**Kick-off: driverless field robot with harrow**

A contractors' cooperative weeds vegetable beds for its members and can't find drivers. It wants a battery-electric field robot that carries three-point tools over the beds, delivered with a light tine harrow. It will take 40 a year and maintain them in its own workshops, with hand tools and catalogue spares.

- **Tools:** up to 700 kg on an ISO 730 category 1 hitch (pins 22 and 19 mm, 683 mm between shoulders, mast 460 mm, yoke 52 mm). The lower points reach down to 200 mm and travel at least 610 mm. The tool stays on its row while the machine wanders 80 mm either way.
- **Harrow:** at least 1.4 m wide, no strip over 40 mm left unworked. One person resets all the tines' aggressiveness at once.
- **Beds:** wheelings 1.80 to 2.15 m apart between centres. With no tool on, 500 mm clear over the middle 0.9 m.
- **Ground:** every wheel stays down with one 140 mm lower than the rest. 5 km/h on soft soil and 10 % slopes, fully loaded.
- **Headland:** turns round within 5 m.
- **Power:** 48 V, 12 kW of traction, 3.5 hours of harrowing at 4 km/h on a charge.
- **Transport:** 4.8 m long, 2.55 m wide (the road limit), 2.4 m high, 2,000 kg with harrow.
- **Breakdown:** a dead machine can be steered and towed off the bed.
- **People:** ISO 18497. If it touches someone, it stops before anything rigid reaches them.
- **Weather:** rain, dust, mud and a low-pressure hose.
- **Cost:** €65,000 in parts and labour, harrow included.

We have machining, sheet metal, welding and coating in house. Regular suppliers do forging, injection and rubber moulding, casting of all kinds, extrusion, gear cutting, thermoforming, springs, plating, printing and circuit boards.

## Design

**What soil and tool ask for**

I allow 1,600 kg for the robot, so with a full tool it weighs 2,300 kg, or 22.6 kN. Soft soil takes a tenth of that, 2.3 kN. A 10 % slope takes 2.2 kN and a harrow about 1.5 kN. The wheels must push 6.0 kN. An even share of the weight is 5.6 kN a wheel. I design for 7 kN, with 3.5 kN of side force at the ground.

**An arch over the bed**

A frame with two low side rails is simple, but it crosses the space that the tool and crop need. I use one box-section spine, 200 by 200 mm, with its top at 1,853 mm. It comes down in front as a column to a fixed axle beam, and behind as a post. The tool hangs from the column, between the axles.

With a 700 kg tool centred 610 mm behind its pins, the rear axle takes 3.1 kN of it. At the start of the straight spine that bends the box by 3.1 kN × 2.22 m = 7 kN m. With 5 mm sides and 4 mm top and bottom the section modulus is 213 cm³, so the stress is 33 MPa. The sides also take shocks and twist, so they are S355.

**Keeping four wheels down**

A rigid frame lifts a wheel in a furrow and loses a quarter of its drive. Sprung legs cure that, but let the tool's depth wander. Instead the rear axle rocks 5° either way on a 50 mm pin. At the narrowest track that gives 1,800 × sin 5° = 157 mm. Horns on the axle then stop against the pin's hangers.

**Turning on the headland**

Front steering alone needs far more than 5 m. All four wheels steer ±90°, so the robot spins about its own middle. The steering axis passes through the tyre's middle, so drive force doesn't turn the leg. Scrubbing a standing tyre takes about 0.7 × 7 kN × 204 mm / √8 = 350 N m. A 750 W motor through a 400:1 planetary and worm gear gives 2.4 × 400 × 0.45 = 430 N m. The worm wastes power, but it holds the angle with none and saves a brake.

Each wheel has a 3 kW motor and a 75:1 planetary reducer: 9.5 × 75 × 0.95 = 680 N m. Four of them push 4 × 680 / 0.39 = 7.0 kN, against 6.0 needed, at 5.6 km/h.

**One hub for wheel and steering**

The cost aim decides this. Wheel and steering share one cartridge: a 42CrMo4 spindle in two opposed 60 × 95 mm taper roller bearings. Eight a robot makes 320 a year, enough for a casting pattern, so the housing is sand-cast ductile iron. Turning its 220 mm flange and 120 mm body from solid would waste most of the bar.

In the wheel, the tyre's middle falls between the bearings. Steering is the harder job: 3.5 kN at the ground, 1 m below the lower bearing, bends the 60 mm spindle by 3.5 kN m, or 165 MPa. The bearings' load centres are about 74 mm apart, so each carries about 50 kN, against a static rating above 100 kN.

**Setting the track**

Reversing dished rims is the cheap way to change track, but it moves the tyre off its steering axis. So each corner has a 100 × 80 × 8 mm arm that slides 175 mm in the axle beam. Two M16 bolts clamp it, and the ends of their slot are the stops. Six set screws take up the play. At the widest track 230 mm of arm is still inside the beam.

**Lifting from 200 mm**

A single pivoted arm would tip the tool as it rises. A parallelogram of 600 mm links keeps it level. It swings from −40° to +28°, which takes the hooks from 199 to 866 mm.

Two 12 kN ball screw actuators pull on the lower links. Their lever is shortest at the top, 262 mm, where they give 24 × 0.262 = 6.3 kN m. The tool and about 140 kg of lift parts need 8.24 kN × 0.53 m = 4.4 kN m there. Hydraulics would add a pump, oil and leaks over food crops.

Behind the links, a carriage on two 50 mm chromed bars moves the tool 100 mm either way, so the tool is corrected without steering the whole robot.

**A harrow set by one lever**

Forty-eight tines in one row, 35 mm apart, would rake up trash. I spread them over six rows: 210 mm apart in each row, 35 mm apart across the bed. The bars turn together through a link and one lever, which sets the rake from 15° to 45°. One M12 bolt clamps it. At 30 N a tine and a 0.42 m lever the tines turn it with 600 N m. The bolt's 33 kN at 140 mm radius, with 0.15 friction, holds 690 N m on the lever's face alone; the washer's face adds to that. The lift sets the depth.

**Stopping short of people**

Lidars see people first, and within 4 m the robot slows to 0.3 m/s. Six foam bumpers stand ahead of every wheel and behind the rear ones. Each hangs on a flap that releases a safety switch after about 9 mm. Reaction adds 30 mm in 0.1 s, and braking about 13 mm on wet soil: 52 mm in all. The first steel is 76 mm behind the pad's nose.

**Welded steel at forty a year**

Tooling for pressings or large castings can't pay back here. Frame, legs and harrow are laser-cut plate and sawn tube, welded and powder coated. Heavily loaded parts are S355, most others S235, and thin covers DC01. Folds replace welds where they can. Bores that must line up are finished after welding. The only large plastic part made to our drawing, a domed sensor cover, is vacuum formed in ASA over a simple tool.

**Power and looms**

Four 51.2 V, 105 Ah lithium iron phosphate batteries hold 21.5 kWh. Harrowing at 4 km/h takes (1.7 + 1.5) kN × 1.11 m/s = 3.6 kW at the wheels, so about 4.5 kW from the batteries. Nine tenths of the charge lasts 4.3 hours.

Motors, gears, actuators, inverters and sensors are catalogue parts. Each corner has one 26 mm loom to a junction box under its hood. From there a free loop hangs to the leg, long enough for ±90° of steering.

**Build and service**

The frame is welded and coated first. Rear axle, lift and harrow follow, then electrics, the box over them, and sensors. The four corners are built and tested on the bench and slid in last. A faulty corner unplugs and comes out whole. The batteries slide out through the rear doors.

**Check against the brief**

The changes asked for below under breakdown and people aren't yet in the model that follows, and must be made before its release. The cooperative's answer on spares is needed by then too.

- Tool load: not yet sure, with the actuators at 70 % at the worst height, and one of them near 90 % when the tool is shifted fully to its side. Pin friction and a side slope come on top, and must be worked out before release.
- Hitch: travel met, 667 mm. The low point, 199 mm, isn't sure, as the 1 mm margin depends on tyre pressure and welding. The actuators have 42 mm of stroke left to go lower, but the links' clearance there has to be checked first.
- Row following: travel met, 100 mm either way for 80; how well camera and drive hold the row is to be tested.
- Harrow: met, 1,645 mm wide, lines 35 mm apart, one lever.
- Wheelings: met, 1,800 to 2,150 mm. A change needs a jack, a spanner and a hexagon key.
- Bed clearance: met, 582 mm under the link hangers, with the lift raised and the legs within 20° of straight. Turned further at the narrowest track, the bumpers reach in over the bed, so the steering must keep larger angles for the headland.
- Uneven ground: met, 157 mm.
- Speed and slope: 5.6 km/h by calculation; to be tested on soft soil.
- Headland: met, a 4.3 m circle, set by the rear corners of the box. The foam to come there may stand out by up to 350 mm.
- Supply: met, 48 V and 4 × 3 kW.
- Running time: 4.3 hours estimated; to be tested.
- Transport size: met, 4,280 mm long, at most 2,410 wide and 2,100 high, legs straight.
- Mass: 1,740 kg estimated; to be weighed.
- Breakdown: met with the tool raised. A hexagon turns each worm and two screws release each brake, but hoods and motor covers must come off first, and a lowered tool drags along. To raise it, the lift actuators need a hand drive, which isn't in the model yet.
- People: missed between the wheels, behind the front ones and at the box's rear corners, otherwise to be tested. The bumpers only suffice at 0.3 m/s, so reversing, crabwise travel and spinning are held to that, the last taken at the box's corners. Between the wheels there is no bumper, only lidar, and when the robot spins, one front wheel runs backward with no bumper before it, and the box's corners swing outside the bumpers. Foam bumpers on the same stop circuit must cover all these places, deep enough for the stopping distance there, yet leave the 500 mm over the bed clear, let tools in from the side and let the rear doors open. Behind the front wheels the harrow's tool bar, which hangs there at work, must make way for them. Conformity with ISO 18497 isn't shown either: the risk assessment and the stop circuit's reliability are still to be worked through.
- Weather: to be tested. The door fans are IP55, which covers the jet of a low-pressure hose but no pressure washer; the common IP54 covers only splashes. Their denser filters may pass less air, so the box's temperature has to be checked on the first machine.
- Hand tools and spares: partly missed. Motors, gears, actuators and sensors are catalogue parts and unbolt by hand, but bearings and bushes need a press, and welded or machined parts come from us. So we stock hubs as complete cartridges, which unbolt by hand, and supply a screw puller for the bushes. Will the cooperative accept cartridges and welded parts that only we can supply?
- Cost: not costed; parts and labour must be totalled against the €65,000 before release. The shared hub, tool-free steelwork and catalogue drives serve it.

Two weak spots remain. The front bumpers and lower links share room, so the lift goes below −30° only with the front legs within 75° of straight. Bumpers behind the front wheels will tighten both limits. The weld where the corner arm meets the steering head is the most stressed, an estimated 30 MPa per kN of side force and 8 MPa per kN of wheel load, or about 160 MPa at 3.5 and 7 kN; driving and braking add to that. It gets strain gauges on the first machine. Its fatigue life under all these loads must be calculated before release, and the joint strengthened if that falls short.

design.py (build123d, millimetres) builds the pieces and their assembly, and ends with product, the parts list, where each made piece names the folder of its shop programs. Part 1 of 6:

FILE: design.py
"""In the robot's own axes x points to its left, y to its rear and z up, from the ground under the middle of the front axle; PARKED turns it
on the floor, with its left side toward -y. Corner pieces are built about their steering axis with x outward; round pieces stand on their own z."""

from functools import cache
from math import atan2, cos, degrees, hypot, radians, sin, tan

from build123d import *


# ---- Stance
WHEELBASE, TRACK, TRACK_MIN, TRACK_MAX = 2920, 1880, 1800, 2150
TRACK_RANGE = ((TRACK_MIN - TRACK) / 2, (TRACK_MAX - TRACK) / 2)
STEER_RANGE, ROCK_RANGE = 90, 5

# ---- Stock and fastenings; every screw goes in with medium thread locker
SKIN, SHEET, PLATE, HEAVY, STOUT, SLAB = 2, 3, 4, 6, 8, 10
BEND_RADIUS = {SKIN: 2, SHEET: 4, PLATE: 5, HEAVY: 7, STOUT: 16}
CLEAR = {3: 3.4, 4: 4.5, 5: 5.5, 6: 6.6, 8: 9, 10: 11, 12: 13.5, 16: 17.5}  # ISO 273 clearance holes
WELD_GAP, TUBE_GAP = 0.3, 1  # in all, round a turned piece in a cut hole; and a side, round a hollow section within its EN 10219 tolerance
COVER_PLAY, BORED_PLAY = 0.5, 0.1  # a side, under a coated cover; and in all, over a ground bar in holes that are bored after welding
NIPPLE, LARGE_NIPPLE, NIPPLE_DEPTH, GREASE_OUTLET = (6, 1, 7), (12, 1.5, 14), 8, 3  # DIN 71412 A, in the end of each pin: thread, pitch, hexagon
CLINCH, CLINCH_BODY, STANDOFF = {5: 6.4, 6: 8.7}, {5: (8.7, 2), 6: (11, 4)}, 7.1  # holes and bodies of self-clinching nuts; the hole of an M5 standoff
LOOM, HOSE, MOTOR_LEAD, TOOL_FEED, POWER, FEED, LEAD, SIGNAL = 26, 20, 20, 18, 17, 12, 7, 5  # cables
GROMMET_HOLE, SPINE_WAY, BOOM_INLET, OUTLET = 40, 30, 24, 16

# ---- Wheel: 7.50-16 lug tyre on a 5.50F x 16 rim, five bolts on a 140 circle, pilot 94
TYRE_R, TYRE_W, LUG_HEIGHT, LUGS = 390, 204, 28, 17
BEAD_R, RIM_R, RIM_HALF, DISC_AT, DISC_T = 203, 220, 70, 62, 6
STUDS, STUD_PCD, PILOT = 5, 140, 94

# ---- Hub cartridge of wheels and steering, measured from the spindle's flange face inward
FLANGE_D, FLANGE_T, PILOT_LEN = 176, 18, 9
BEARING_D, BEARING_OD, BEARING_W, CUP_W, BEARING_AT = 60, 95, 23, 17.5, (32, 87)  # 32012 X taper roller bearings
SHOULDER_R = 1.5  # the largest that their cones pass
SEAL_D, SEAL_W, SEAL_AT = 70, 10, 21
NUT_D, NUT_PITCH, NUT_OD, NUT_W = 55, 2, 75, 13  # GUK self-locking ring nut
RELIEF_D, RELIEF, THREAD_END, TAIL_D, TAIL_END = 52, (108, 112), 126, 52, 193
KEY_W, KEY_H, KEY_LEN, KEY_SINK, KEY_AT = 16, 10, 63, 6, 159.5  # DIN 6885 A
HOUSING_D, HOUSING_OD, HOUSING_BORE, HOUSING_NOSE, HOUSING_COLLAR, HOUSING_FACE = 120, 220, 85, 20, 99, 112
SPIGOT_D, SPIGOT_LEN, HUB_SCREWS, HUB_PCD = 125, 4, 6, 196

# ---- Wheel drive, on the same scale
MOTOR_KEY, STEER_MOTOR_SHAFT, STEER_MOTOR_KEY = 6, 14, 5  # DIN 6885
WHEEL_RATIO, GEAR_D, GEAR_END, MOTOR_D, MOTOR_PCD, MOTOR_SHAFT = 75, 170, 233, 132, 148, 19
MOTOR_FLANGE, MOTOR_END, BRAKE_END, ENCODER_END = 10, 333, 358, 371
RELEASE_PCD = 90

# ---- Leg
LEG_IN, LEG_OUT, LEG_NOSE, LEG_HALF, CHEEK_T = -195, -127, 80, 135, 8
LEG_FOOT, LEG_ARCH, LEG_KNEE, LEG_TOP, LEG_SHOULDER = 270, 815, 915, 955, -170
LEG_WINDOW = (-105, 30, 855, 925)
LEG_GAP = LEG_HALF - CHEEK_T
CLEAT_T, CLEAT_PITCH, CLEAT_Z = 22, 44, 842
CROWN_TOP, CROWN_T, CROWN_IN = 965, 15, -164
WEB_WAY, BACK_WAY, BACK_OPENING, LOOM_KNEE = 800, 750, (110, 50), (-30, 885)  # cable ways
DUCT_X, DUCT_OPENING, SIDE_WAYS = LEG_IN - 30, (36, 96), 36
COVER_W, COVER_DEPTH, COVER_FLANGE, DUCT_W, DUCT_DEPTH = 150, 124, 24, 110, 55
COVER_SCREWS = [(y, TYRE_R + z) for y in (-88, 88) for z in (-45, 45)]
CASE_Z, CASE_H, CASE_W, CASE_DEPTH, CASE_LID, CASE_WALL = 688, 200, 230, 150, 30, 4
CASE_FOOT = CASE_Z - CASE_H / 2
BREATHER_AT = (-250, 745)
CASE_SCREWS = [(y, CASE_Z + z) for y in (-80, 80) for z in (-70, 70)]
LID_SCREWS = [(y, CASE_Z + z) for y in (-103, 103) for z in (-88, 88)]
INVERTER_Z, INVERTER_BASE, INVERTER_BODY, INVERTER_H, INVERTER_PAD = 665, (140, 84), (108, 80), 60, 10
INVERTER_X = LEG_IN - CASE_WALL - INVERTER_PAD
LOOM_END = (INVERTER_X - 41, INVERTER_Z + INVERTER_BODY[1] / 2)
INVERTER_SCREWS = [(y, INVERTER_Z) for y in (-62, 62)]
BOARD_SIZE, BOARD_T, BOARD_POST = (110, 80), 1.6, 8
BOARD_HOLES, BOARD_HOLE = [(x, y) for x in (-48, 48) for y in (-34, 34)], 3.2
LEG_PLUGS = {"inverter": (38, -5), "brake": (36, 18), "ahead": (-24, -32), "behind": (24, -32)}

# ---- Axle beams, corner arms and steering heads
BEAM_Z, BEAM_HALF, BEAM = 850, 450, (120, 100, 8)
ARM, ARM_TIP, RISE = (100, 80, 8), -855, 40
ARM_Z = BEAM_Z + BEAM[1] / 2 - BEAM[2] - ARM[1] / 2
CLAMP_BOLTS, CLAMP_SLOT, CLAMP_PLATE, NUT_BAR_W, NUT_BAR_T = (-750, -650), 17, (160, 80), 64, 20
TRACK_SLOT = [TRACK / 2 + bolt + end + side * (CLAMP_SLOT - 16) / 2 for bolt, end, side in zip(CLAMP_BOLTS, TRACK_RANGE, (1, -1))]  # its ends stop the bolts
GIB_X, GIB_DROP, GIB_PITCH, GIB_LEN = (265, 415), 16, 56, 12  # set screws in the beam's flanks and underside, which take up the arm's play
HEAD_IN, HEAD_OUT, HEAD_HALF, HEAD_END_T, HEAD_H = -215, 55, 121, 20, 118
HEAD_CHEEK_T, HEAD_FOOT, HEAD_FLOOR_END, HEAD_TOE = 8, CROWN_TOP + 4, -40, 102  # a floor closes the head into a box, and the cheeks' welds run out in a toe under the hood
HEAD_HOLE_AT = (-75, 1020)
DECK_Z = CROWN_TOP + HOUSING_FACE
DECK_TOP, RISER_Z = DECK_Z + SLAB, DECK_Z - HEAD_H / 2
RISER_RUN = (RISER_Z - ARM_Z) / tan(radians(RISE))
KNEE = HEAD_IN - HEAD_END_T - RISER_RUN
LOOM_X, LOOM_Y = (-178, -115), 158  # the ways through a deck, of the trunk and of the leg's loop; two stay plugged
LOOM_HOLES = [(x, side * LOOM_Y) for x in LOOM_X for side in (1, -1)]
ELBOW_D, ELBOW_R, ELBOW_NECK, ELBOW_NOSE, ELBOW_AIM = 36, 80, 6, 15, 70  # leads the loop out over the circle that the leg's shoulders sweep
ELBOW_FLATS, ELBOW_NUT_H = 46, 6
HOOD_IN, HOOD_OUT, HOOD_BAY, HOOD_HALF, HOOD_SKIRT, HOOD_EAVES, HOOD_TOP = -215, 115, 35, 195, 1073, 1260, 1370
HOOD_RIDGE = HOOD_HALF - (HOOD_TOP - HOOD_EAVES)
HOOD_SCREWS = (-150, 60)
REAR_HOOD_IN = -210  # clears the box at the narrowest track with the axle on its stop

# ---- Steering drive, from the deck's top
STEER_RATIO, WORM_Y, WORM_Z, WORM_END, STEER_GEAR_H, STEER_MOTOR_LEN, STEER_MOTOR_HOLES = 400, -88, 58, -100, 100, 105, 35
SENSOR_PCD, MAGNET_H, HAND_STUB = 70, 5, 20
JUNCTION_AT, JUNCTION_SIZE, DRIVER_AT, DRIVER_SIZE = (-165, 37), (80, 110, 40), (15, 152), (70, 110, 40)

# ---- Bumper, about the middle of its beam, facing -y
BUMPER_X, BUMPER_W, BUMPER_FACE, BUMPER_DEPTH, BUMPER_TOP, BUMPER_H = -45, 304, -600, 75, 370, 70
BUMPER_ARM, BUMPER_ARM_X, BUMPER_ARM_Z, FOOT_T = (40, 40, 3), -161, 342, 12
FOOT_SCREWS = (300, 400)
FLAP_PIVOT, FLAP_PIN, FLAP_TOP, FLAP_FOOT, FLAP_RANGE = (-568, 355), 10, 358, 200, 30
SPRING_SPOTS, GUIDE_SCREW = [(x, 335) for x in (-95, 95)], 60
SPRING_OD, SPRING_WIRE, SPRING_FREE = 13, 1.6, 72
SWITCH, SWITCH_Z, SWITCH_GAP, SWITCH_PITCH, ARM_OUTLET = (40, 26, 12), 314, 2, 30, 470
PAD_W, PAD_FACE, PAD_TOP = 330, -680, 296

# ---- Spine and column: the outer and the inner line of the arch, as (y, z)
SPINE_HALF, SIDE_T, SPINE_TOP, SPINE_UNDER, COLUMN_FOOT = 100, 5, 1853, 1653, 770
POST, POST_PLATE, CAP_HORN = (250, 150, 5), 8, 60
SPINE_END, SPINE_SEAM = WHEELBASE - POST[1] / 2, 700  # the seam is ground flush
BACK_LINE = [(-85, COLUMN_FOOT), (-85, 1075), (385, 1640), (507, SPINE_TOP), (SPINE_SEAM, SPINE_TOP)]
BELLY_LINE = [(SPINE_SEAM, SPINE_UNDER), (613, SPINE_UNDER), (200, 1070), (200, COLUMN_FOOT)]
SLOPE, NECK_SLOPE, BELLY_SLOPE = [degrees(atan2(high[1] - low[1], high[0] - low[0])) for low, high in (BACK_LINE[1:3], BACK_LINE[2:4], BELLY_LINE[2:0:-1])]
LOOM_EXIT, HAND_HOLE, HAND_HOLE_LEN, HAND_HOLE_W = (65, 950), (205, 1265), 50, 45
TRUNK_WAY, FACE_WAY, CAMERA_WAY, NECK_WAY = 2640, 420, 300, 70
FRONT_BOSSES, FRONT_BOSS = [(x, z) for x in (-55, 55) for z in (800, 1010)], 36
COLUMN_DRAIN, COLUMN_DRAIN_Y = 60, 105  # in the column's foot, behind the axle beam
TRUNK_OPENING, ENTRY_SQUEEZE = 110, 0.4  # in the spine's belly, inside the box; small and round, as the spine carries torque
LANES = {"left loom": (24, 14, LOOM), "right loom": (-36, 4, LOOM), "left ram": (16, -34, FEED), "right ram": (-30, -20, FEED), "side shift": (0, -44, FEED),
         "left lamp": (40, -14, SIGNAL), "right lamp": (30, -36, SIGNAL), "left lidar": (-18, -22, SIGNAL), "right lidar": (-36, 28, SIGNAL), "camera": (10, -14, LEAD),
         "front lidar": (12, 32, LEAD), "antenna": (4, 24, LEAD), "inertial unit": (26, 34, SIGNAL), "modem": (18, 44, SIGNAL), "tower": (-8, 38, LEAD)}  # x and y from its middle, and size, of each cable there

# ---- Rocking pivot and base of the box
ROCK_PIN, ROCK_BUSH, ROCK_BUSH_LEN, ROCK_THRUST, ROCK_BOSS, ROCK_BOSS_LEN, HANGER_T = 50, 58, 45, 9.5, 70, 130, 12
POST_FOOT, HORN = 935, 65  # the horns of the tow lugs, that far above the pivot, stop the axle on the hangers
KEEPER_D, KEEPER_PCD, KEEPER_SCREWS = 170, 125, 6
TOW_LUG_X, TOW_LUG_T = 231, 15
BASE, BASE_Y, BASE_X = (80, 80, 3), (2497, 3435), POST[0] / 2 + 40

# ---- Rear box
BOX_HALF, BOX_FRONT, BOX_REAR, BOX_FLOOR, BOX_TOP, BOX_CHAMFER = 635, 2452, 3480, 1090, SPINE_TOP + SKIN, 45
BROW_Z, BROW_LEAN = 1745, 20
FLOOR_TOP = BOX_FLOOR + SHEET
BOX_GAP, FLOOR_CHAMFER, FLOOR_LIP, RISER_NOTCH = 1, 40, 85, (130, 45)  # chamfer and notch clear the riser at the narrowest track with the axle on its stop
FLOOR_HALF = BOX_HALF - SKIN - BOX_GAP
BOX_SCREWS = [(y, BOX_FLOOR + 67) for y in (2520, 2680, 3200, 3420)]
DOOR, DOORWAY, DOOR_T = (122, 618, 1105, 1712), (145, 598, 1130, 1688), 4
SEAL_FREE, SEAL_T, SEAL_RIM, SEAL_LAP = 6, 4, 14, 6  # hollow sponge profile, squeezed by a third under the door's edge
PANEL_SCREWS = [(x, z) for x in (DOOR[0] + 11, DOOR[1] - 10) for z in (1200, 1620)]
HINGE_AT, HINGE_Z, HINGE_PITCH, HINGE_REACH, DOOR_RANGE = (BOX_HALF + 8, BOX_REAR + 16), (1230, 1590), 40, 50, 120
LATCH_AT, LATCH_PITCH, VENT_AT, VENT_SIZE, VENT_PITCH = (175, 1395), 50, (500, 1205), 125, 105
LATCH_WING, LATCH_SQUARE = 70, 8
TAIL_LAMP, TAIL_LAMP_W, MARKER_LAMP, MARKER_LAMP_W, BEZEL = [(250, 1578), (356, 1638), (562, 1646)], 26, [(260, 1530), (458, 1532), (540, 1586)], 20, 10
CHANNEL_HALF, CHANNEL_DEPTH = 82, 90
CHANNEL_SCREWS = [(x, z) for x in (-CHANNEL_HALF - 17, CHANNEL_HALF + 17) for z in (1200, 1620)]
ISOLATOR_Z, INLET_Z, SOCKET_PITCH = 1590, 1400, 76
CATCH_AT, CATCH_PITCH, STOP_AT, STOP_HOLE = (2562, 1546), 50, (2948, 1533), 22.5
GLAND_AT = ((-42, 1160), (185, 1170))
TOWER_Y, TOWER_D, TOWER_PITCH, TOWER_BASE, TOWER_SOUNDER, TOWER_LAMP, RADIO_Y = 2787, 70, 84, 40, 40, 41, 3320
FLOOR_WAYS = [(x, 2740) for x in (-60, 60)]

# ---- Inside the box
BATTERY, BATTERY_X, BATTERY_Y, BATTERY_EAR = (210, 520, 280), (-485, -260, 260, 485), 3140, 20
BATTERY_RAIL, SLIDE_W, SLIDE_STOP = (20, 40), 160, 25
RAIL_Y = [BATTERY_Y + side * (BATTERY[1] / 2 + BATTERY_EAR) for side in (-1, 1)]
TRAY, TRAY_T, TRAY_AT, MOUNT_H = (400, 300), 8, (385, 2660), 20
TRAY_MOUNTS = [(x, y) for x in (-168, 168) for y in (-110, 110)]
FLOOR_MOUNTS = [(side * TRAY_AT[0] + x, TRAY_AT[1] + y) for side in (1, -1) for x, y in TRAY_MOUNTS]
TRAY_TOP = FLOOR_TOP + MOUNT_H + TRAY_T
UNIT_EAR, PLUG_H = 10, 12
POWER_UNITS = {"Main fuse": (-110, 75, 50, 110, 45), "Contactor": (-20, 75, 70, 80, 75), "Fuse block": (95, 65, 130, 130, 50), "Converter": (0, -75, 190, 90, 55),
               "Branch fuses": (-130, -65, 50, 80, 45), "Charge relay": (128, -70, 50, 70, 60)}
CONTROL_UNITS = {"Computer": (-55, 55, 200, 150, 70), "Safety controller": (110, 55, 90, 130, 95), "Tool controller": (-90, -95, 130, 70, 40)}
RELAY_BOARD_AT = (70, -90)
RELAY_PLUGS = {"supply": (46, -12), "coil": (44, 16), "computer": (-30, 32), "safety": (20, 32), "left lamp": (-18, -33), "right lamp": (-31, -33), "left fan": (10, -33), "right fan": (-3, -33),
               "switching": (31, -33)}

# ---- Lift: a parallelogram, on pins of the sizes of ISO 730 category 1
LINK_X, LINK_T, LINK_LEN, LINK_H, FORK = 330, 20, 600, 70, 22
LINK_ANGLE, LINK_LOW, LINK_HIGH = 18, -40, 28  # the hooks go from 199 to 866: ISO 730 category 1 asks for 200, and 610 of range
LINK_WORK = -8  # presses the harrow's tines 50 below the wheels
PIN, TOP_PIN, PIN_HEAD, BUSH_WALL, PIN_PLAY, PIN_HOLE = 22, 19, 5, 1.5, 0.06, 0.2
COLUMN_PIN, COLUMN_BUSH, TOP_LINK_H = 35, 39, 72  # this pin spans the whole column
PIN_CLIP, COLUMN_CLIP, FLAP_CLIP, CLIP_PLAY = (15, 29.6, 1.5, 1.6), (24, 44.6, 2, 2.1), (8, 16, 1, 1.3), 0.3  # DIN 6799: groove, outside, thickness, groove's width
SHIM, SHIM_D = 3, {PIN: 32, TOP_PIN: 26, COLUMN_PIN: 45}  # DIN 988 rings under each clip, picked to the fork as welded and coated, which may be that much wider
BUCKLE, BUCKLE_D, BUCKLE_LEN, BUCKLE_NUT = 20, 42, 200, (30, 18)  # DIN 1478 turnbuckle: 25 on the top link either way pitch the tool by 3 degrees
STUD_LEN, STUD_AT, LINK_EYE_LEN, TOP_SLOT = 220, 40, 110, (60, 900, 265)  # the slot in the column's rear: width, foot, and reach up the belly
LINK_PIVOT, MAST_H = (-95, 620), 460  # the mast height of ISO 730 category 1
TOP_PIVOT, TOP_BOSS = (40, LINK_PIVOT[1] + MAST_H), 50
ROD_AT, TORQUE_TUBE_AT, TORQUE_TUBE, TIE = 360, 150, (50, 5), (25, 3)
LIFT_BEAM, LIFT_BEAM_AT, RAM_EYE = (70, 70, 5), (450, 1610), (420, 1515)
TIE_AT, HANGER_TOP, RAM_HEAD, RAM_TUBE = (-100, 700), 930, 135, 640
RAM_FORK, RAM_ROD, RAM_FLOOR, RAM_MOTOR_END, SOCKET_H = 104, 650, 90, 350, 12  # the actuator works between 744 and 1194, the lift between 752 and 1152
BRACE_T, BRACE_ROOT, BRACE_TIP = 8, 50, (470, 535)
HITCH, MAST, ROD_EYE = [(y + s * cos(radians(LINK_ANGLE)), z + s * sin(radians(LINK_ANGLE))) for (y, z), s in ((LINK_PIVOT, LINK_LEN), (TOP_PIVOT, LINK_LEN), (LINK_PIVOT, ROD_AT))]
RAM_LEN = hypot(RAM_EYE[0] - ROD_EYE[0], RAM_EYE[1] - ROD_EYE[1])
RAM_LEAN = degrees(atan2(RAM_EYE[0] - ROD_EYE[0], RAM_EYE[1] - ROD_EYE[1]))

# ---- Side shift
SHIFT, HITCH_HALF, HITCH_T, HITCH_GUARD = 100, LINK_X - FORK / 2 - LINK_T, 20, 38
BAR_D, BAR_Y, BAR_Z, BAR_GUARD = 50, 585, (720, 980), 50
BAR_SCREW_X, BAR_POCKET, BAR_POCKET_DEPTH = HITCH_HALF + HITCH_T / 2, 12, 3
SLEEVE_D, SLEEVE_BORE, SLIDE_BUSH, SLIDE_BUSH_LEN, WIPER_D, WIPER_W = 70, 52, 55, 40, 60, 7
HITCH_TUBE, HITCH_TUBE_AT, EAR_RIM = (60, 60, 6), (492, 1050), 20
CARRIAGE_X, CARRIAGE_T = 133, 20
SHIFT_RAM_Z, SHIFT_RAM_SCREWS = 815, (790, 910)
P_CLIP_W, P_CLIP_T, P_CLIP_REACH = 15, 2.5, 18
COLUMN_P_CLIP, P_CLIP_LEAN, HITCH_P_CLIP = (198, 1094), 20, -177  # their screws; the side shift's cable hangs between the two in a loop of 850

# ---- Three-point coupler on the carriage, to ISO 730 category 1: lower pins 22 with shoulders 683 apart, top pin 19 in a yoke 52 wide
HOOK_SPAN, YOKE, HOOK_PLAY, HOOK_T, HOOK_R = 683, 52, 1.5, 20, 38
HOOK_AT = (725, 770)
TOP_EYE = (HOOK_AT[0], HOOK_AT[1] + MAST_H)
MAST_PLAY, HOOK_LIP, TOP_HOLE = 5, 20, 19.5  # either way in the top eye: 1.5 for a standard mast, and 3 for the coupler's own welds
HOOK_BAR, HOOK_BAR_Y, EYE_BAR_Z = (50, 80, 5), 665, 1060
GUIDE_CONE, HITCH_PIN_LEN, HITCH_LUG_T, LUG_R, LYNCH_HOLE, LYNCH_AT = (50, 14), 62, 12, 28, 12, 45

# ---- Tine harrow
HARROW_Z, HARROW_HALF, HARROW_FRONT, HARROW_REAR, RAIL, RIB, TINE_BAR = 670, 880, 745, 2155, (50, 50, 3), (30, 30, 2), (20, 40)  # the rear rail stays outside the circle that the rear bumpers sweep
RUNNER_X, RIB_X, STAY, STAY_TOP = 235, 570, (40, 40, 2), (790, 1110)
HEADSTOCK_X, LIFT_POINT, LEG_SOCKET, LEG_SOCKET_X, LEG_SOCKET_H = 148, 520, (40, 40, 3), 640, 90
PARKING_LEG, PARKING_LEG_LEN, PARKING_HOLES, PARKING_FOOT = (30, 30, 2), 555, (115, 535), 60  # on the upper hole the tines hang clear of the ground
TINE_ROWS, TINES_A_ROW, FIRST_ROW, ROW_PITCH, TINE_PITCH = 6, 8, 840, 210, 210
TINE_BAR_HALF, TINE_BAR_DROP = 886, 25
TINE_Z = HARROW_Z - RAIL[1] / 2 - TINE_BAR_DROP
RAKE_RANGE, CRANK_R, CRANK_T, QUADRANT_R, RAKE_LINK_H = 15, 90, 12, 140, 36  # the bars turn that far either way, all by one handle
SHOULDER, SHOULDER_THREAD, SHOULDER_HEAD, SHOULDER_HOLE = (16, 12), (12, 18), (24, 11, 8), 16.5  # ISO 7379: diameters and lengths, and the head's key
TINE_D, TINE_EYE, TINE_TAIL, TINE_NECK, TINE_COIL, TINE_LEAD, TINE_RAKE, TINE_LEG, TINE_KINK, TINE_TIP = 6, 12, 14, 60, 22, 6.5, 30, 270, 25, 90
TINE_TURNS = 2 + TINE_RAKE / 360
TINE_WIDTH = TINE_TURNS * TINE_LEAD
TOOL_BAR_AT, TOOL_BAR, TOOL_BAR_HALF, GUARD_D, LUG_T = (610, 572), (60, 3), 900, 210, 8
TOOL_LUG_BOLTS = [(685, z) for z in (600, 655)]
HANDLE_R, WASHER = 215, (24, 13, 2.5)
QUADRANT_X = RIB[0] / 2 - RIB_X
CRANK_X = QUADRANT_X + LUG_T + CRANK_T / 2

# ---- Sensors and lamps
PLINTH, PLINTH_PROUD, PLINTH_SCREWS = (230, 590), 40, ((280, -14), (540, -14))  # along the column's slope, and off it
SHELF_Z, SHELF_TILT, LIDAR_Y, LIDAR_D, LIDAR_H, LIDAR_PCD = 1295, 25, -35, 140, 135, 90
PERCH_Z, ANTENNA_Y, PERCH_WAY, PERCH_SCREWS = 1760, 270, 380, ((485, 1735), (455, 1695))
VISOR_FRONT, LAMP_AT = 262, (269, 310)
VISOR_SCREWS = [(x, LIFT_BEAM_AT[0]) for x in (-280, -140, 140, 280)]
SADDLE, SADDLE_TOP, SADDLE_SCREWS = (975, 1780), 1880, ((1080, 1838), (1700, 1838))
POD_Y, POD_LEN, POD_W, POD_H, POD_RIM, POD_T = 1085, 580, 160, 85, 15, 3.2
POD_SCREWS = [(0, -POD_LEN / 2 - POD_RIM / 2), (0, POD_LEN / 2 + POD_RIM / 2), (-POD_W / 2 - POD_RIM / 2, 0), (POD_W / 2 + POD_RIM / 2, 0)]
BOOM, BOOM_Y, BOOM_RISE, BOOM_LEN, BOOM_SCREWS, BOOM_KEYHOLE, BOOM_OUTLET = (50, 50, 3), 1435, 6, 540, (-80, 80), 12, 490
COWL_TILT, COWL_LEN, COWL_W, COWL_H, COWL_LEAD, COWL_WALL, SCANNER_AT, SCANNER_PITCH = 40, 250, 130, 77, 55, 65, 125, 60
IMU, SADDLE_WAY, POD_WAY = (70, 90, 35), BOOM_Y + 70, POD_Y + 130
MODEM_Y, MODEM, CAMERA_PITCH, CAMERA_TILT, CAMERA_BACK = 1690, (110, 100, 60), 100, 45, 10
CONSOLE_AT, CONSOLE_TILT, CONSOLE_Y, CONSOLE_REACH, CONSOLE_STAY = (-70, 1022), 57, -325, 300, (30, 30, 2)
CONSOLE_BOXES, CONSOLE_SIZE, REMOTE_X = (-215, -40), (150, 170, 60), -40
CONSOLE_T = 5
REMOTE_SCREEN = ((0, 92), 84, 70)
CONSOLE_TOP = CONSOLE_STAY[1] / 2 + CONSOLE_T

# ---- Grommets: hole, wall, bore
GROMMETS = {"Column grommet": (GROMMET_HOLE, SIDE_T, LOOM), "Floor grommet": (GROMMET_HOLE, SHEET, LOOM), "Deck grommet": (GROMMET_HOLE, SLAB, LOOM),
            "Deck plug": (GROMMET_HOLE, SLAB, 0), "Strip grommet": (GROMMET_HOLE, SKIN, HOSE), "Panel grommet": (GROMMET_HOLE, DOOR_T, HOSE), "Trunk grommet": (SPINE_WAY, PLATE, 22),
            "Saddle grommet": (SPINE_WAY, SHEET, 22), "Boom grommet": (BOOM_INLET, BOOM[2], 20), "Spine grommet": (OUTLET, PLATE, 9), "Lead grommet": (OUTLET, SHEET, 9)}


# ---------------------------------------------------------------- sketches and features

CUT = Mode.SUBTRACT


def across(axis, at):
    """The sketch plane square to an axis. Its coordinates are (y, z), (x, z) or (x, y)."""
    return {"x": Plane.YZ.offset(at), "y": Plane.XZ.offset(-at), "z": Plane.XY.offset(at)}[axis]


def prism(sketch, axis, start, end, mode=Mode.ADD, frame=Location()):
    """Extrudes a sketch along an axis of the frame."""
    way = (frame * Pos(*(int(axis == name) for name in "xyz"))).position - frame.position
    extrude(frame * (across(axis, min(start, end)) * sketch), abs(end - start), dir=way, mode=mode)


def outline(*points):
    """A closed outline through (a, b) or (a, b, corner radius)."""
    with BuildSketch() as sketch:
        with BuildLine():
            Polyline(*[point[:2] for point in points], close=True)
        make_face()
        for a, b, radius in (point for point in points if len(point) == 3 and point[2]):
            fillet(sketch.vertices().sort_by_distance((a, b, 0))[0], radius)
    return sketch.sketch


def rect(a0, a1, b0, b1, radius=0):
    return outline((a0, b0, radius), (a1, b0, radius), (a1, b1, radius), (a0, b1, radius))


def pad(spot, width, height, radius=0):
    return rect(spot[0] - width / 2, spot[0] + width / 2, spot[1] - height / 2, spot[1] + height / 2, radius)


def discs(diameter, *spots):
    with BuildSketch() as sketch:
        with Locations(*(spots or [(0, 0)])):
            Circle(diameter / 2)
    return sketch.sketch


def slot(start, end, width):
    with BuildSketch() as sketch:
        with Locations(((start[0] + end[0]) / 2, (start[1] + end[1]) / 2)):
            SlotCenterToCenter(hypot(end[0] - start[0], end[1] - start[1]), width, degrees(atan2(end[1] - start[1], end[0] - start[0])))
    return sketch.sketch


def circle_of(count, diameter, start=0, centre=(0, 0)):
    return [(centre[0] + diameter / 2 * cos(radians(start + 360 * k / count)), centre[1] + diameter / 2 * sin(radians(start + 360 * k / count))) for k in range(count)]


def pair(pitch, centre=(0, 0), angle=0):
    return circle_of(2, pitch, angle, centre)


def tube_outline(section, spot=(0, 0)):
    """The outside of an EN 10219 hollow section (width, height, wall): its corner radius is two walls."""
    return pad(spot, section[0], section[1], 2 * section[2])


def tube_way(section, spot=(0, 0), datum=-1):
    """The opening that the largest such section passes, with the sharpest corners that it may have. The section lies against its lower (-1) or upper (1) edge."""
    return pad((spot[0], spot[1] - datum * TUBE_GAP), section[0] + 2 * TUBE_GAP, section[1] + 2 * TUBE_GAP, 1.6 * section[2])


def band(line, width):
    """A strip of that width along a line of straight runs."""
    with BuildSketch() as sketch:
        for start, end in zip(line, line[1:]):
            add(slot(start, end, width))
    return sketch.sketch


def tube(section, spot=(0, 0)):
    width, height, wall = section
    with BuildSketch() as sketch:
        with Locations(spot):
            RectangleRounded(width, height, 2 * wall)
            RectangleRounded(width - 2 * wall, height - 2 * wall, wall, mode=CUT)
    return sketch.sketch


def ring(outside, inside, spot=(0, 0)):
    with BuildSketch() as sketch:
        with Locations(spot):
            Circle(outside / 2)
            Circle(inside / 2, mode=CUT)
    return sketch.sketch


def folded(thickness, *line):
    """The section of a folded sheet: one face follows the line, and the metal lies to its left."""
    radius, points = BEND_RADIUS[thickness], [Vector(*point) for point in line]
    ways = [(b - a).normalized() for a, b in zip(points, points[1:])]
    near, far = [], []
    for point, before, after in zip(points, [ways[0], *ways], [*ways, ways[-1]]):
        turn = before.cross(after).Z
        other = point + Vector(0, 0, 1).cross(before + after) * (thickness / (1 + before.dot(after)))
        radii = (0, 0) if abs(turn) < 1e-6 else (radius + thickness, radius) if turn > 0 else (radius, radius + thickness)
        near.append((point.X, point.Y, radii[0]))
        far.append((other.X, other.Y, radii[1]))
    return outline(*near, *far[::-1])


def turn(*profile, mode=Mode.ADD):
    """Revolves (diameter, z) or (diameter, z, corner radius) about z."""
    revolve(Plane.XZ * outline(*[(point[0] / 2, *point[1:]) for point in profile]), Axis.Z, mode=mode)


def mitre(at, angle, side):
    """Saws off what lies beyond x = at on that side; the cut leans by angle toward +x at the top."""
    prism(rect(0, side * 400, -400, 400), "y", -200, 200, CUT, Pos(at, 0, 0) * Rot(0, angle, 0))


def grease_way(nipple, end, outlet):
    """A nipple's thread in a pin's lower end, and the drillings from there to the bush."""
    thread, pitch, _ = nipple
    way, floor = thread - pitch, outlet + GREASE_OUTLET
    turn((0, end), (thread, end), (thread, end + NIPPLE_DEPTH), (way, end + NIPPLE_DEPTH), (way, floor), (0, floor + 0.3 * way), mode=CUT)
    prism(discs(GREASE_OUTLET, (0, outlet)), "y", 0, ROCK_PIN, CUT)


def mirrored(spots):
    return [(side * a, b) for side in (1, -1) for a, b in spots]


# ---- Frames in which pieces are built or placed
PARKED = Rot(0, 0, -90)
ON_SLOPE = Pos(0, *BACK_LINE[1]) * Rot(SLOPE, 0, 0)  # y up the column's front, z out of it
ON_NECK = Pos(0, *BACK_LINE[2]) * Rot(NECK_SLOPE, 0, 0)
ON_BELLY = Pos(0, *BELLY_LINE[2]) * Rot(BELLY_SLOPE, 0, 0)
ON_SHELF = Pos(0, LIDAR_Y, SHELF_Z) * Rot(SHELF_TILT, 0, 0)  # z up the front lidar's axis
WHEEL_AXIS = Pos(DISC_AT, 0, TYRE_R) * Rot(0, -90, 0)
STEER_AXIS = Pos(0, 0, CROWN_TOP) * Rot(0, 0, 180)
WEB_AT = DISC_AT - LEG_OUT
STUD_HOLES, HUB_HOLES = circle_of(STUDS, STUD_PCD), circle_of(HUB_SCREWS, HUB_PCD)
MOTOR_HOLES = circle_of(4, MOTOR_PCD, 45)
CLEAT_SCREWS, SWITCH_SCREWS = pair(CLEAT_PITCH, (LOOM_KNEE[0], CLEAT_Z)), pair(SWITCH_PITCH, (0, SWITCH_Z))
JUNCTION_SCREWS, DRIVER_SCREWS = pair(JUNCTION_SIZE[1] + 2 * UNIT_EAR, JUNCTION_AT, 90), pair(DRIVER_SIZE[1] + 2 * UNIT_EAR, DRIVER_AT)
FLANK_GIBS = [(side * x, ARM_Z - GIB_DROP - BEAM_Z) for side in (1, -1) for x in GIB_X]
UNDER_GIBS = [spot for side in (1, -1) for spot in pair(GIB_PITCH, (side * GIB_X[0], 0), 90)]
STEER_MOTOR_SPOTS = [(a * STEER_MOTOR_HOLES, b * STEER_MOTOR_HOLES) for a in (-1, 1) for b in (-1, 1)]
PLINTH_SPOTS = [tuple((ON_SLOPE * Pos(0, *spot)).position)[1:] for spot in PLINTH_SCREWS]
SHELL_NUTS = [*pair(CATCH_PITCH, CATCH_AT), *[spot for z in HINGE_Z for spot in pair(HINGE_PITCH, (HINGE_AT[1] - HINGE_REACH, z), 90)]]
DOOR_NUTS = [*pair(VENT_PITCH, VENT_AT), *[spot for z in HINGE_Z for spot in pair(HINGE_PITCH, (HINGE_AT[0] - HINGE_REACH - 10, z), 90)]]
TOWER_SCREWS, CAMERA_SCREWS = pair(TOWER_PITCH, (0, TOWER_Y)), pair(CAMERA_PITCH, angle=90)
SOCKET_SCREWS = [spot for z in (ISOLATOR_Z, INLET_Z) for spot in pair(SOCKET_PITCH, (0, z), 90)]
BOOM_Z = SADDLE_TOP + BOOM[1] / 2
ON_BOOM = Pos(SPINE_HALF, BOOM_Y, BOOM_Z) * Rot(0, -BOOM_RISE, 0)
COWL_AT = ON_BOOM * Pos(BOOM_LEN, 0, 0) * Rot(0, BOOM_RISE + COWL_TILT, 0)
ON_DRIVER = Pos(*DRIVER_AT) * Rot(0, 0, -90)
CONSOLE_FRAME = Pos(CONSOLE_AT[0], 0, CONSOLE_AT[1]) * Rot(0, CONSOLE_TILT, 0)
STAY_RUN, STAY_FALL = HARROW_REAR - RAIL[0] - STAY_TOP[0], STAY_TOP[1] - HARROW_Z
STAY_ANGLE, STAY_LEN = degrees(atan2(STAY_FALL, STAY_RUN)), hypot(STAY_RUN, STAY_FALL)
TINE_X = [(k - (TINES_A_ROW - 1) / 2) * TINE_PITCH for k in range(TINES_A_ROW)]
ROW_SHIFT = [(k - (TINE_ROWS - 1) / 2) * TINE_PITCH / TINE_ROWS for k in (0, 3, 1, 4, 2, 5)]
TINE_HOLES = sorted({abs(shift) for shift in ROW_SHIFT})


# ---------------------------------------------------------------- standard parts

HEADS = {"ISO4762": {3: (5.5, 3, 2.5), 4: (7, 4, 3), 5: (8.5, 5, 4), 6: (10, 6, 5), 8: (13, 8, 6), 10: (16, 10, 8)},
         "ISO7380": {4: (7.6, 2.2, 2.5), 5: (9.5, 2.75, 3), 6: (10.5, 3.3, 4), 8: (14, 4.4, 5)},
         "ISO4017": {6: (10, 4), 8: (13, 5.3), 10: (16, 6.4), 12: (18, 7.5), 16: (24, 10)}}


def hexagon(flats):
    with BuildSketch() as sketch:
        RegularPolygon(flats / 2, 6, major_radius=False)
    return sketch.sketch


@cache
def make_screw(name):
    standard, size = name.split(" M")
    d, length = map(int, size.split("x"))
    with BuildPart() as part:
        turn((0, 0), (d, 0), (d, 0.5 - length), (d - 1, -length), (0, -length))
        if standard == "ISO4017":
            prism(hexagon(HEADS[standard][d][0]), "z", 0, HEADS[standard][d][1])
        elif standard == "ISO4026":
            prism(hexagon(d / 2), "z", -d / 2, 0, CUT)
        else:
            head, height, key = HEADS[standard][d]
            crown = [(head, height / 4), (head * 0.6, height)] if standard == "ISO7380" else [(head, height * 0.9), (head * 0.9, height)]
            turn((0, 0), (head, 0), *crown, (0, height))
            prism(hexagon(key), "z", height * 0.45, height, CUT)
    return part.part


def make_standoff():
    with BuildPart() as part:
        prism(ring(STANDOFF, 5), "z", 0, SKIN + SEAL_T)
    return part.part


def make_nut(thread, flats, height):
    with BuildPart() as part:
        prism(hexagon(flats), "z", 0, height)
        prism(discs(thread), "z", 0, height, CUT)
    return part.part


def make_washer(outside, bore, thickness):
    with BuildPart() as part:
        prism(ring(outside, bore), "z", 0, thickness)
    return part.part


def make_wing_nut():
    with BuildPart() as part:
        turn((0, 0), (20, 0), (16, 10), (0, 10))
        for side in (1, -1):
            prism(outline((side * 7, 2), (side * 26, 8, 8), (side * 26, 25, 7), (side * 11, 25, 7), (side * 7, 10)), "y", -2, 2)
        prism(discs(10), "z", 0, 10, CUT)
    return part.part


def make_shoulder_screw():
    """About the face on which its shoulder seats."""
    (shoulder, length), (thread, reach), (head, height, key) = SHOULDER, SHOULDER_THREAD, SHOULDER_HEAD
    top = length + height
    with BuildPart() as part:
        turn((0, -reach), (thread - 1.5, -reach), (thread, 0.75 - reach), (thread, 0), (shoulder, 0), (shoulder, length), (head, length), (head, top - 1), (head - 2, top), (0, top))
        prism(hexagon(key), "z", top - 6, top, CUT)
    return part.part


def make_p_clip():
    """About its screw; the cable runs through it along y."""
    loop = (P_CLIP_REACH, FEED / 2 + P_CLIP_T)
    with BuildPart() as part:
        prism(rect(-7, P_CLIP_REACH, 0, P_CLIP_T), "y", -P_CLIP_W / 2, P_CLIP_W / 2)
        prism(discs(FEED + 2 * P_CLIP_T + 0.2, (loop[0], loop[1] + 0.1)), "y", -P_CLIP_W / 2, P_CLIP_W / 2)
        prism(discs(FEED, loop), "y", -P_CLIP_W, P_CLIP_W, CUT)
        prism(discs(CLEAR[5]), "z", 0, P_CLIP_T, CUT)
    return part.part


def make_loop_elbow():
    """About the deck's underside; its nose points along x."""
    level, thread_end = -ELBOW_NECK - ELBOW_R, SLAB + ELBOW_NUT_H + 2
    with BuildPart() as part:
        prism(hexagon(ELBOW_FLATS), "z", -ELBOW_NECK, 0)
        prism(discs(GROMMET_HOLE - 0.2), "z", 0, SLAB - 1)
        prism(discs(GROMMET_HOLE), "z", SLAB - 1, thread_end)
        prism(discs(LOOM), "z", -ELBOW_NECK, thread_end, CUT)
        revolve(Plane.XY.offset(-ELBOW_NECK) * ring(ELBOW_D, LOOM), Axis((ELBOW_R, 0, -ELBOW_NECK), (0, -1, 0)), 90)
        prism(ring(ELBOW_D + 2, LOOM, (0, level)), "x", ELBOW_R, ELBOW_R + ELBOW_NOSE)
    return part.part


def make_grease_nipple(nipple):
    thread, _, flats = nipple
    with BuildPart() as part:
        turn((0, -5.5), (thread, -5.5), (thread, 3), (4.5, 5.5), (6.5, 7.5), (4, 10), (0, 10))
        prism(hexagon(flats), "z", 0, 3)
    return part.part


def make_clinch_nut(size):
    body, height = CLINCH_BODY[size]
    with BuildPart() as part:
        turn((size, -0.9), (CLINCH[size], -0.9), (CLINCH[size], 0), (body, 0), (body, height), (size, height))
    return part.part


def make_grommet(hole, wall, bore):
    with BuildPart() as part:
        turn((bore, 4), (hole + 8, 4, 1.5), (hole + 8, 0), (hole, 0), (hole, -wall), (hole + 3, -wall), (hole - 2, -wall - 3), (bore, -wall - 3))
    return part.part


def lipped(shape, axis, face, back):
    """Rubber that fills an opening between two faces, with a wide lip on the first and a barb behind the other. shape(extra) gives its outline."""
    way = 1 if back > face else -1
    for extra, start, end in ((8, face - 3 * way, face), (0, face, back), (3, back, back + 2 * way)):
        prism(shape(extra), axis, start, end)


def make_e_clip(groove, outside, thickness, _):
    mouth = 0.42 * groove
    with BuildPart() as part:
        prism(ring(outside, groove), "z", 0, thickness)
        prism(outline((0, mouth), (0.3 * groove, mouth), (outside / 2 + 1, 0.62 * groove), (outside / 2 + 1, -0.62 * groove), (0.3 * groove, -mouth), (0, -mouth)), "z", 0, thickness, CUT)
    return part.part


def shaft_key(shaft, key, start, end, mode=Mode.ADD):
    """A motor shaft's parallel key, or the way for it."""
    play = 0.04 * (mode == CUT)
    prism(rect(0, shaft / 2 + 0.4 * key + 5 * play, -(key + play) / 2, (key + play) / 2), "z", start, end, mode)


def make_board():
    with BuildPart() as part:
        prism(pad((0, 0), *BOARD_SIZE), "z", 0, BOARD_T)
        prism(discs(BOARD_HOLE, *BOARD_HOLES), "z", 0, BOARD_T, CUT)
    return part.part


make_leg_board = make_relay_board = make_board


def make_board_post():
    with BuildPart() as part:
        prism(hexagon(5.5), "z", 0, BOARD_POST)
        prism(discs(3), "z", -4, 0)
        prism(discs(3), "z", 2, BOARD_POST, CUT)
    return part.part


# ---------------------------------------------------------------- wheel and hub cartridge

def make_tyre():
    half, crown = TYRE_W / 2, 2 * (TYRE_R - LUG_HEIGHT)
    carcass = [(2 * BEAD_R, RIM_HALF), (2 * RIM_R + 4, RIM_HALF), (2 * RIM_R + 44, half - 8, 30), (560, half, 90), (630, half - 2), (crown - 36, half - 12), (crown - 10, half - 28), (crown, 40)]
    air = [(2 * BEAD_R, RIM_HALF - 18), (500, half - 22), (crown - 60, half - 30)]
    with BuildPart() as lug:
        prism(outline((-50, -6), (-24, -9), (22, 46), (62, half - 6), (30, half - 6), (-8, 50)), "y", 300, TYRE_R + 5)
        prism(discs(2 * TYRE_R), "z", -half, half, Mode.INTERSECT)
        prism(outline((TYRE_R + 4, 40), (TYRE_R - 18, half), (TYRE_R + 4, half)), "x", -100, 100, CUT, Rot(0, 0, -4))
    with BuildPart() as part:
        turn(*carcass, *[(point[0], -point[1], *point[2:]) for point in carcass[::-1]])
        with PolarLocations(0, LUGS, 90 / LUGS):
            add(lug.part)
        with PolarLocations(0, LUGS, 270 / LUGS):
            add(lug.part.mirror(Plane.XY))
        turn(*air, *[(d, -z) for d, z in air[::-1]], mode=CUT)
    return part.part


def make_rim():
    bead, lip, well = 2 * BEAD_R, 2 * RIM_R, 2 * BEAD_R - 50
    with BuildPart() as part:
        turn((lip, RIM_HALF + 12), (lip, RIM_HALF, 5), (bead, RIM_HALF), (bead, 30), (well, 15), (well, -20), (bead, -35), (bead, -RIM_HALF), (lip, -RIM_HALF, 5), (lip, -RIM_HALF - 12),
             (lip - 8, -RIM_HALF - 12), (lip - 10, -RIM_HALF - 4), (bead - 8, -RIM_HALF - 4), (bead - 8, -38), (well - 8, -23), (well - 8, 18), (bead - 8, 33),
             (bead - 8, RIM_HALF + 4), (lip - 10, RIM_HALF + 4), (lip - 8, RIM_HALF + 12))
        turn((PILOT, DISC_AT), (320, DISC_AT, 10), (well - 4, 17), (well + 6, 22), (328, DISC_AT + DISC_T, 16), (PILOT, DISC_AT + DISC_T))
        prism(discs(CLEAR[16], *STUD_HOLES), "z", DISC_AT, DISC_AT + DISC_T, CUT)
        prism(discs(12, (-BEAD_R + 17, 0)), "z", 24, RIM_HALF)  # valve
    return part.part

def make_spindle():
    seat, pilot = BEARING_D + 0.01, PILOT - 0.2  # k6 under the cones
    with BuildPart() as part:
        turn((0, -PILOT_LEN), (pilot - 2, -PILOT_LEN), (pilot, 1 - PILOT_LEN), (pilot, 0), (FLANGE_D - 2, 0), (FLANGE_D, 1), (FLANGE_D, FLANGE_T - 1), (FLANGE_D - 2, FLANGE_T),
             (SEAL_D, FLANGE_T, 2), (SEAL_D, BEARING_AT[0] - 1), (SEAL_D - 1, BEARING_AT[0]), (seat, BEARING_AT[0], SHOULDER_R), (seat, RELIEF[0] - 1), (seat - 1, RELIEF[0]),
             (RELIEF_D, RELIEF[0]), (RELIEF_D, RELIEF[1]), (NUT_D, RELIEF[1]), (NUT_D, THREAD_END - 1.5), (TAIL_D - 0.02, THREAD_END),
             (TAIL_D - 0.02, TAIL_END - 1), (TAIL_D - 2, TAIL_END), (0, TAIL_END))
        prism(discs(16, *STUD_HOLES), "z", 0, FLANGE_T, CUT)
        for side in (1, -1):
            prism(key_outline(), "x", side * (TAIL_D / 2 - KEY_SINK), side * TAIL_D, CUT)
    return part.part


def key_outline():
    return slot((0, KEY_AT - (KEY_LEN - KEY_W) / 2), (0, KEY_AT + (KEY_LEN - KEY_W) / 2), KEY_W)


def make_key():
    with BuildPart() as part:
        prism(key_outline(), "x", TAIL_D / 2 - KEY_SINK, TAIL_D / 2 - KEY_SINK + KEY_H)
    return part.part


def make_hub_housing():
    seat, end, spigot = BEARING_OD - 0.01, HOUSING_FACE + SPIGOT_LEN, SPIGOT_D - 0.1  # N7 over the cups
    first, second = BEARING_AT[0] + BEARING_W, BEARING_AT[1]
    with BuildPart() as part:
        turn((seat + 2, HOUSING_NOSE), (HOUSING_D - 2, HOUSING_NOSE), (HOUSING_D, HOUSING_NOSE + 1), (HOUSING_D, HOUSING_COLLAR, 8), (HOUSING_OD - 2, HOUSING_COLLAR),
             (HOUSING_OD, HOUSING_COLLAR + 1), (HOUSING_OD, HOUSING_FACE), (spigot, HOUSING_FACE), (spigot, end - 1), (spigot - 2, end), (seat + 2, end), (seat, end - 1),
             (seat, second), (HOUSING_BORE, second), (HOUSING_BORE, first), (seat, first), (seat, HOUSING_NOSE + 1))
        prism(discs(CLEAR[10], *HUB_HOLES), "z", HOUSING_COLLAR, HOUSING_FACE, CUT)
    return part.part


def make_bearing_cone():
    with BuildPart() as part:
        turn((BEARING_D + 3, 0), (74, 0), (74, 3), (89, BEARING_W - CUP_W), (81.5, BEARING_W - 2), (68, BEARING_W - 2), (68, BEARING_W), (BEARING_D, BEARING_W), (BEARING_D, 1.5))
    return part.part


def make_bearing_cup():
    with BuildPart() as part:
        turn((89.06, BEARING_W - CUP_W), (BEARING_OD, BEARING_W - CUP_W), (BEARING_OD, BEARING_W - 1.5), (BEARING_OD - 3, BEARING_W), (81.56, BEARING_W), (81.56, BEARING_W - 2))
    return part.part


def make_hub_seal():
    with BuildPart() as part:
        turn((SEAL_D + 4, 0), (BEARING_OD, 0), (BEARING_OD, SEAL_W), (BEARING_OD - 5, SEAL_W), (BEARING_OD - 5, 2.5), (SEAL_D + 7, 2.5), (SEAL_D + 6, 8), (SEAL_D, 8), (SEAL_D, 6))
    return part.part


def make_lock_nut():
    with BuildPart() as part:
        turn((NUT_D, 0), (NUT_OD - 8, 0), (NUT_OD, 2.5), (NUT_OD, NUT_W), (NUT_D, NUT_W))
        for angle in range(0, 360, 90):
            prism(pad((NUT_OD / 2, 0), 6, 7), "z", 0, NUT_W, CUT, Rot(0, 0, angle))
    return part.part


def keyed_bore(start, end):
    """A gear's output bore for the spindle's tail and its two keys."""
    prism(discs(TAIL_D), "z", start, end, CUT)
    prism(pad((0, 0), TAIL_D + 2 * (KEY_H - KEY_SINK) + 0.6, KEY_W + 0.04), "z", start, end, CUT)


# ---------------------------------------------------------------- wheel drive (bought)

def make_wheel_gear():
    with BuildPart() as part:
        turn((SPIGOT_D, HOUSING_FACE), (GEAR_D + 10, HOUSING_FACE), (GEAR_D + 10, WEB_AT), (GEAR_D, WEB_AT), (GEAR_D, GEAR_END - 1), (GEAR_D - 2, GEAR_END), (110, GEAR_END), (110, GEAR_END - 4),
             (36.1, GEAR_END - 4), (36.1, 214), (128, 214), (128, 152), (80.1, 152), (80.1, 126), (100, 126), (100, HOUSING_FACE + 5), (SPIGOT_D, HOUSING_FACE + 5))
        prism(discs(HOUSING_OD - HUB_PCD, *HUB_HOLES), "z", HOUSING_FACE, WEB_AT)
        prism(discs(CLEAR[10], *HUB_HOLES), "z", HOUSING_FACE, WEB_AT, CUT)
        prism(discs(6, *MOTOR_HOLES), "z", GEAR_END - 14, GEAR_END, CUT)
    return part.part


def make_planet_carrier():
    with BuildPart() as part:
        turn((0, THREAD_END + 1), (80, THREAD_END + 1), (80, 152.1), (124, 152.1), (124, TAIL_END + 3), (0, TAIL_END + 3))
        prism(discs(42, *circle_of(3, 80)), "z", TAIL_END + 3, 205)
        prism(ring(124, 46), "z", 205, 213.9)
        keyed_bore(THREAD_END, TAIL_END + 1)
    return part.part


def make_sun_shaft():
    with BuildPart() as part:
        turn((0, TAIL_END + 3.1), (36, TAIL_END + 3.1), (36, 206), (44, 206), (44, 213.9), (36, 213.9), (36, GEAR_END - 5), (MOTOR_SHAFT, GEAR_END - 5), (MOTOR_SHAFT, 198), (0, 198))
        shaft_key(MOTOR_SHAFT, MOTOR_KEY, 198, GEAR_END, CUT)
    return part.part


def make_wheel_stator():
    back = GEAR_END + MOTOR_FLANGE
    with BuildPart() as part:
        turn((25.1, GEAR_END - 3), (109.9, GEAR_END - 3), (109.9, GEAR_END), (165, GEAR_END), (165, back), (MOTOR_D, back), (MOTOR_D, MOTOR_END), (25.1, MOTOR_END),
             (25.1, MOTOR_END - 8), (77, MOTOR_END - 8), (77, back + 2), (25.1, back + 2))
        prism(pad((0, 0), MOTOR_D + 1, MOTOR_D + 1), "z", GEAR_END - 3, MOTOR_END, Mode.INTERSECT)  # the square flange passes through the leg's back
        prism(discs(CLEAR[6], *MOTOR_HOLES), "z", GEAR_END, back, CUT)
    return part.part


def make_wheel_rotor():
    back = GEAR_END + MOTOR_FLANGE
    with BuildPart() as part:
        turn((0, 200), (MOTOR_SHAFT, 200), (MOTOR_SHAFT, GEAR_END - 4), (25, GEAR_END - 4), (25, back + 2.1), (75, back + 2.1), (75, MOTOR_END - 8.1), (25, MOTOR_END - 8.1),
             (25, MOTOR_END + 1), (92, MOTOR_END + 1), (92, MOTOR_END + 6), (20, MOTOR_END + 6), (20, BRAKE_END + 4), (0, BRAKE_END + 4))  # magnets, then the brake's disc
        shaft_key(MOTOR_SHAFT, MOTOR_KEY, 202, GEAR_END - 8)
    return part.part


def make_wheel_brake():
    """To tow the robot, two M6 screws in the holes of its back draw the armature off the disc."""
    with BuildPart() as part:
        turn((98, MOTOR_END), (120, MOTOR_END), (120, BRAKE_END), (24, BRAKE_END), (24, MOTOR_END + 6.3), (98, MOTOR_END + 6.3))
        prism(discs(CLEAR[6], *pair(RELEASE_PCD)), "z", BRAKE_END - 16, BRAKE_END, CUT)
    return part.part


def make_wheel_encoder():
    with BuildPart() as part:
        turn((24, BRAKE_END), (58, BRAKE_END), (58, ENCODER_END, 2), (0, ENCODER_END), (0, BRAKE_END + 5), (24, BRAKE_END + 5))
    return part.part


# ---------------------------------------------------------------- leg

def make_leg_cheek():
    with BuildPart() as part:
        prism(outline((LEG_IN, LEG_FOOT), (LEG_OUT, LEG_FOOT), (LEG_OUT, LEG_ARCH - 40, 20), (LEG_OUT + 35, LEG_ARCH, 20), (LEG_NOSE - 25, LEG_ARCH, 10), (LEG_NOSE, LEG_ARCH + 35, 10),
                      (LEG_NOSE, LEG_TOP - 30, 10), (LEG_NOSE - 25, LEG_TOP, 10), (LEG_SHOULDER, LEG_TOP, 10), (LEG_IN, LEG_KNEE, BEND_RADIUS[HEAVY] + HEAVY)), "y", -CHEEK_T / 2, CHEEK_T / 2)
        prism(rect(*LEG_WINDOW, 18), "y", -CHEEK_T, CHEEK_T, CUT)
        prism(discs(8, *[(BUMPER_ARM_X, z) for z in FOOT_SCREWS]), "y", -CHEEK_T, CHEEK_T, CUT)
        prism(discs(OUTLET, (BUMPER_ARM_X, BUMPER_ARM_Z)), "y", -CHEEK_T, CHEEK_T, CUT)
        prism(discs(CLEAR[6], *CLEAT_SCREWS), "y", -CHEEK_T, CHEEK_T, CUT)
    return part.part


def make_cable_cleat():
    """Grips the steering loop in the middle of the cheek's window; about the loop."""
    foot = CLEAT_Z - LOOM_KNEE[1]
    with BuildPart() as part:
        prism(rect(-32, 32, foot - 10, 24, 8), "y", -CLEAT_T / 2, CLEAT_T / 2)
        for holes in (discs(LOOM), discs(6, *pair(CLEAT_PITCH, (0, foot)))):
            prism(holes, "y", -CLEAT_T, CLEAT_T, CUT)
    return part.part
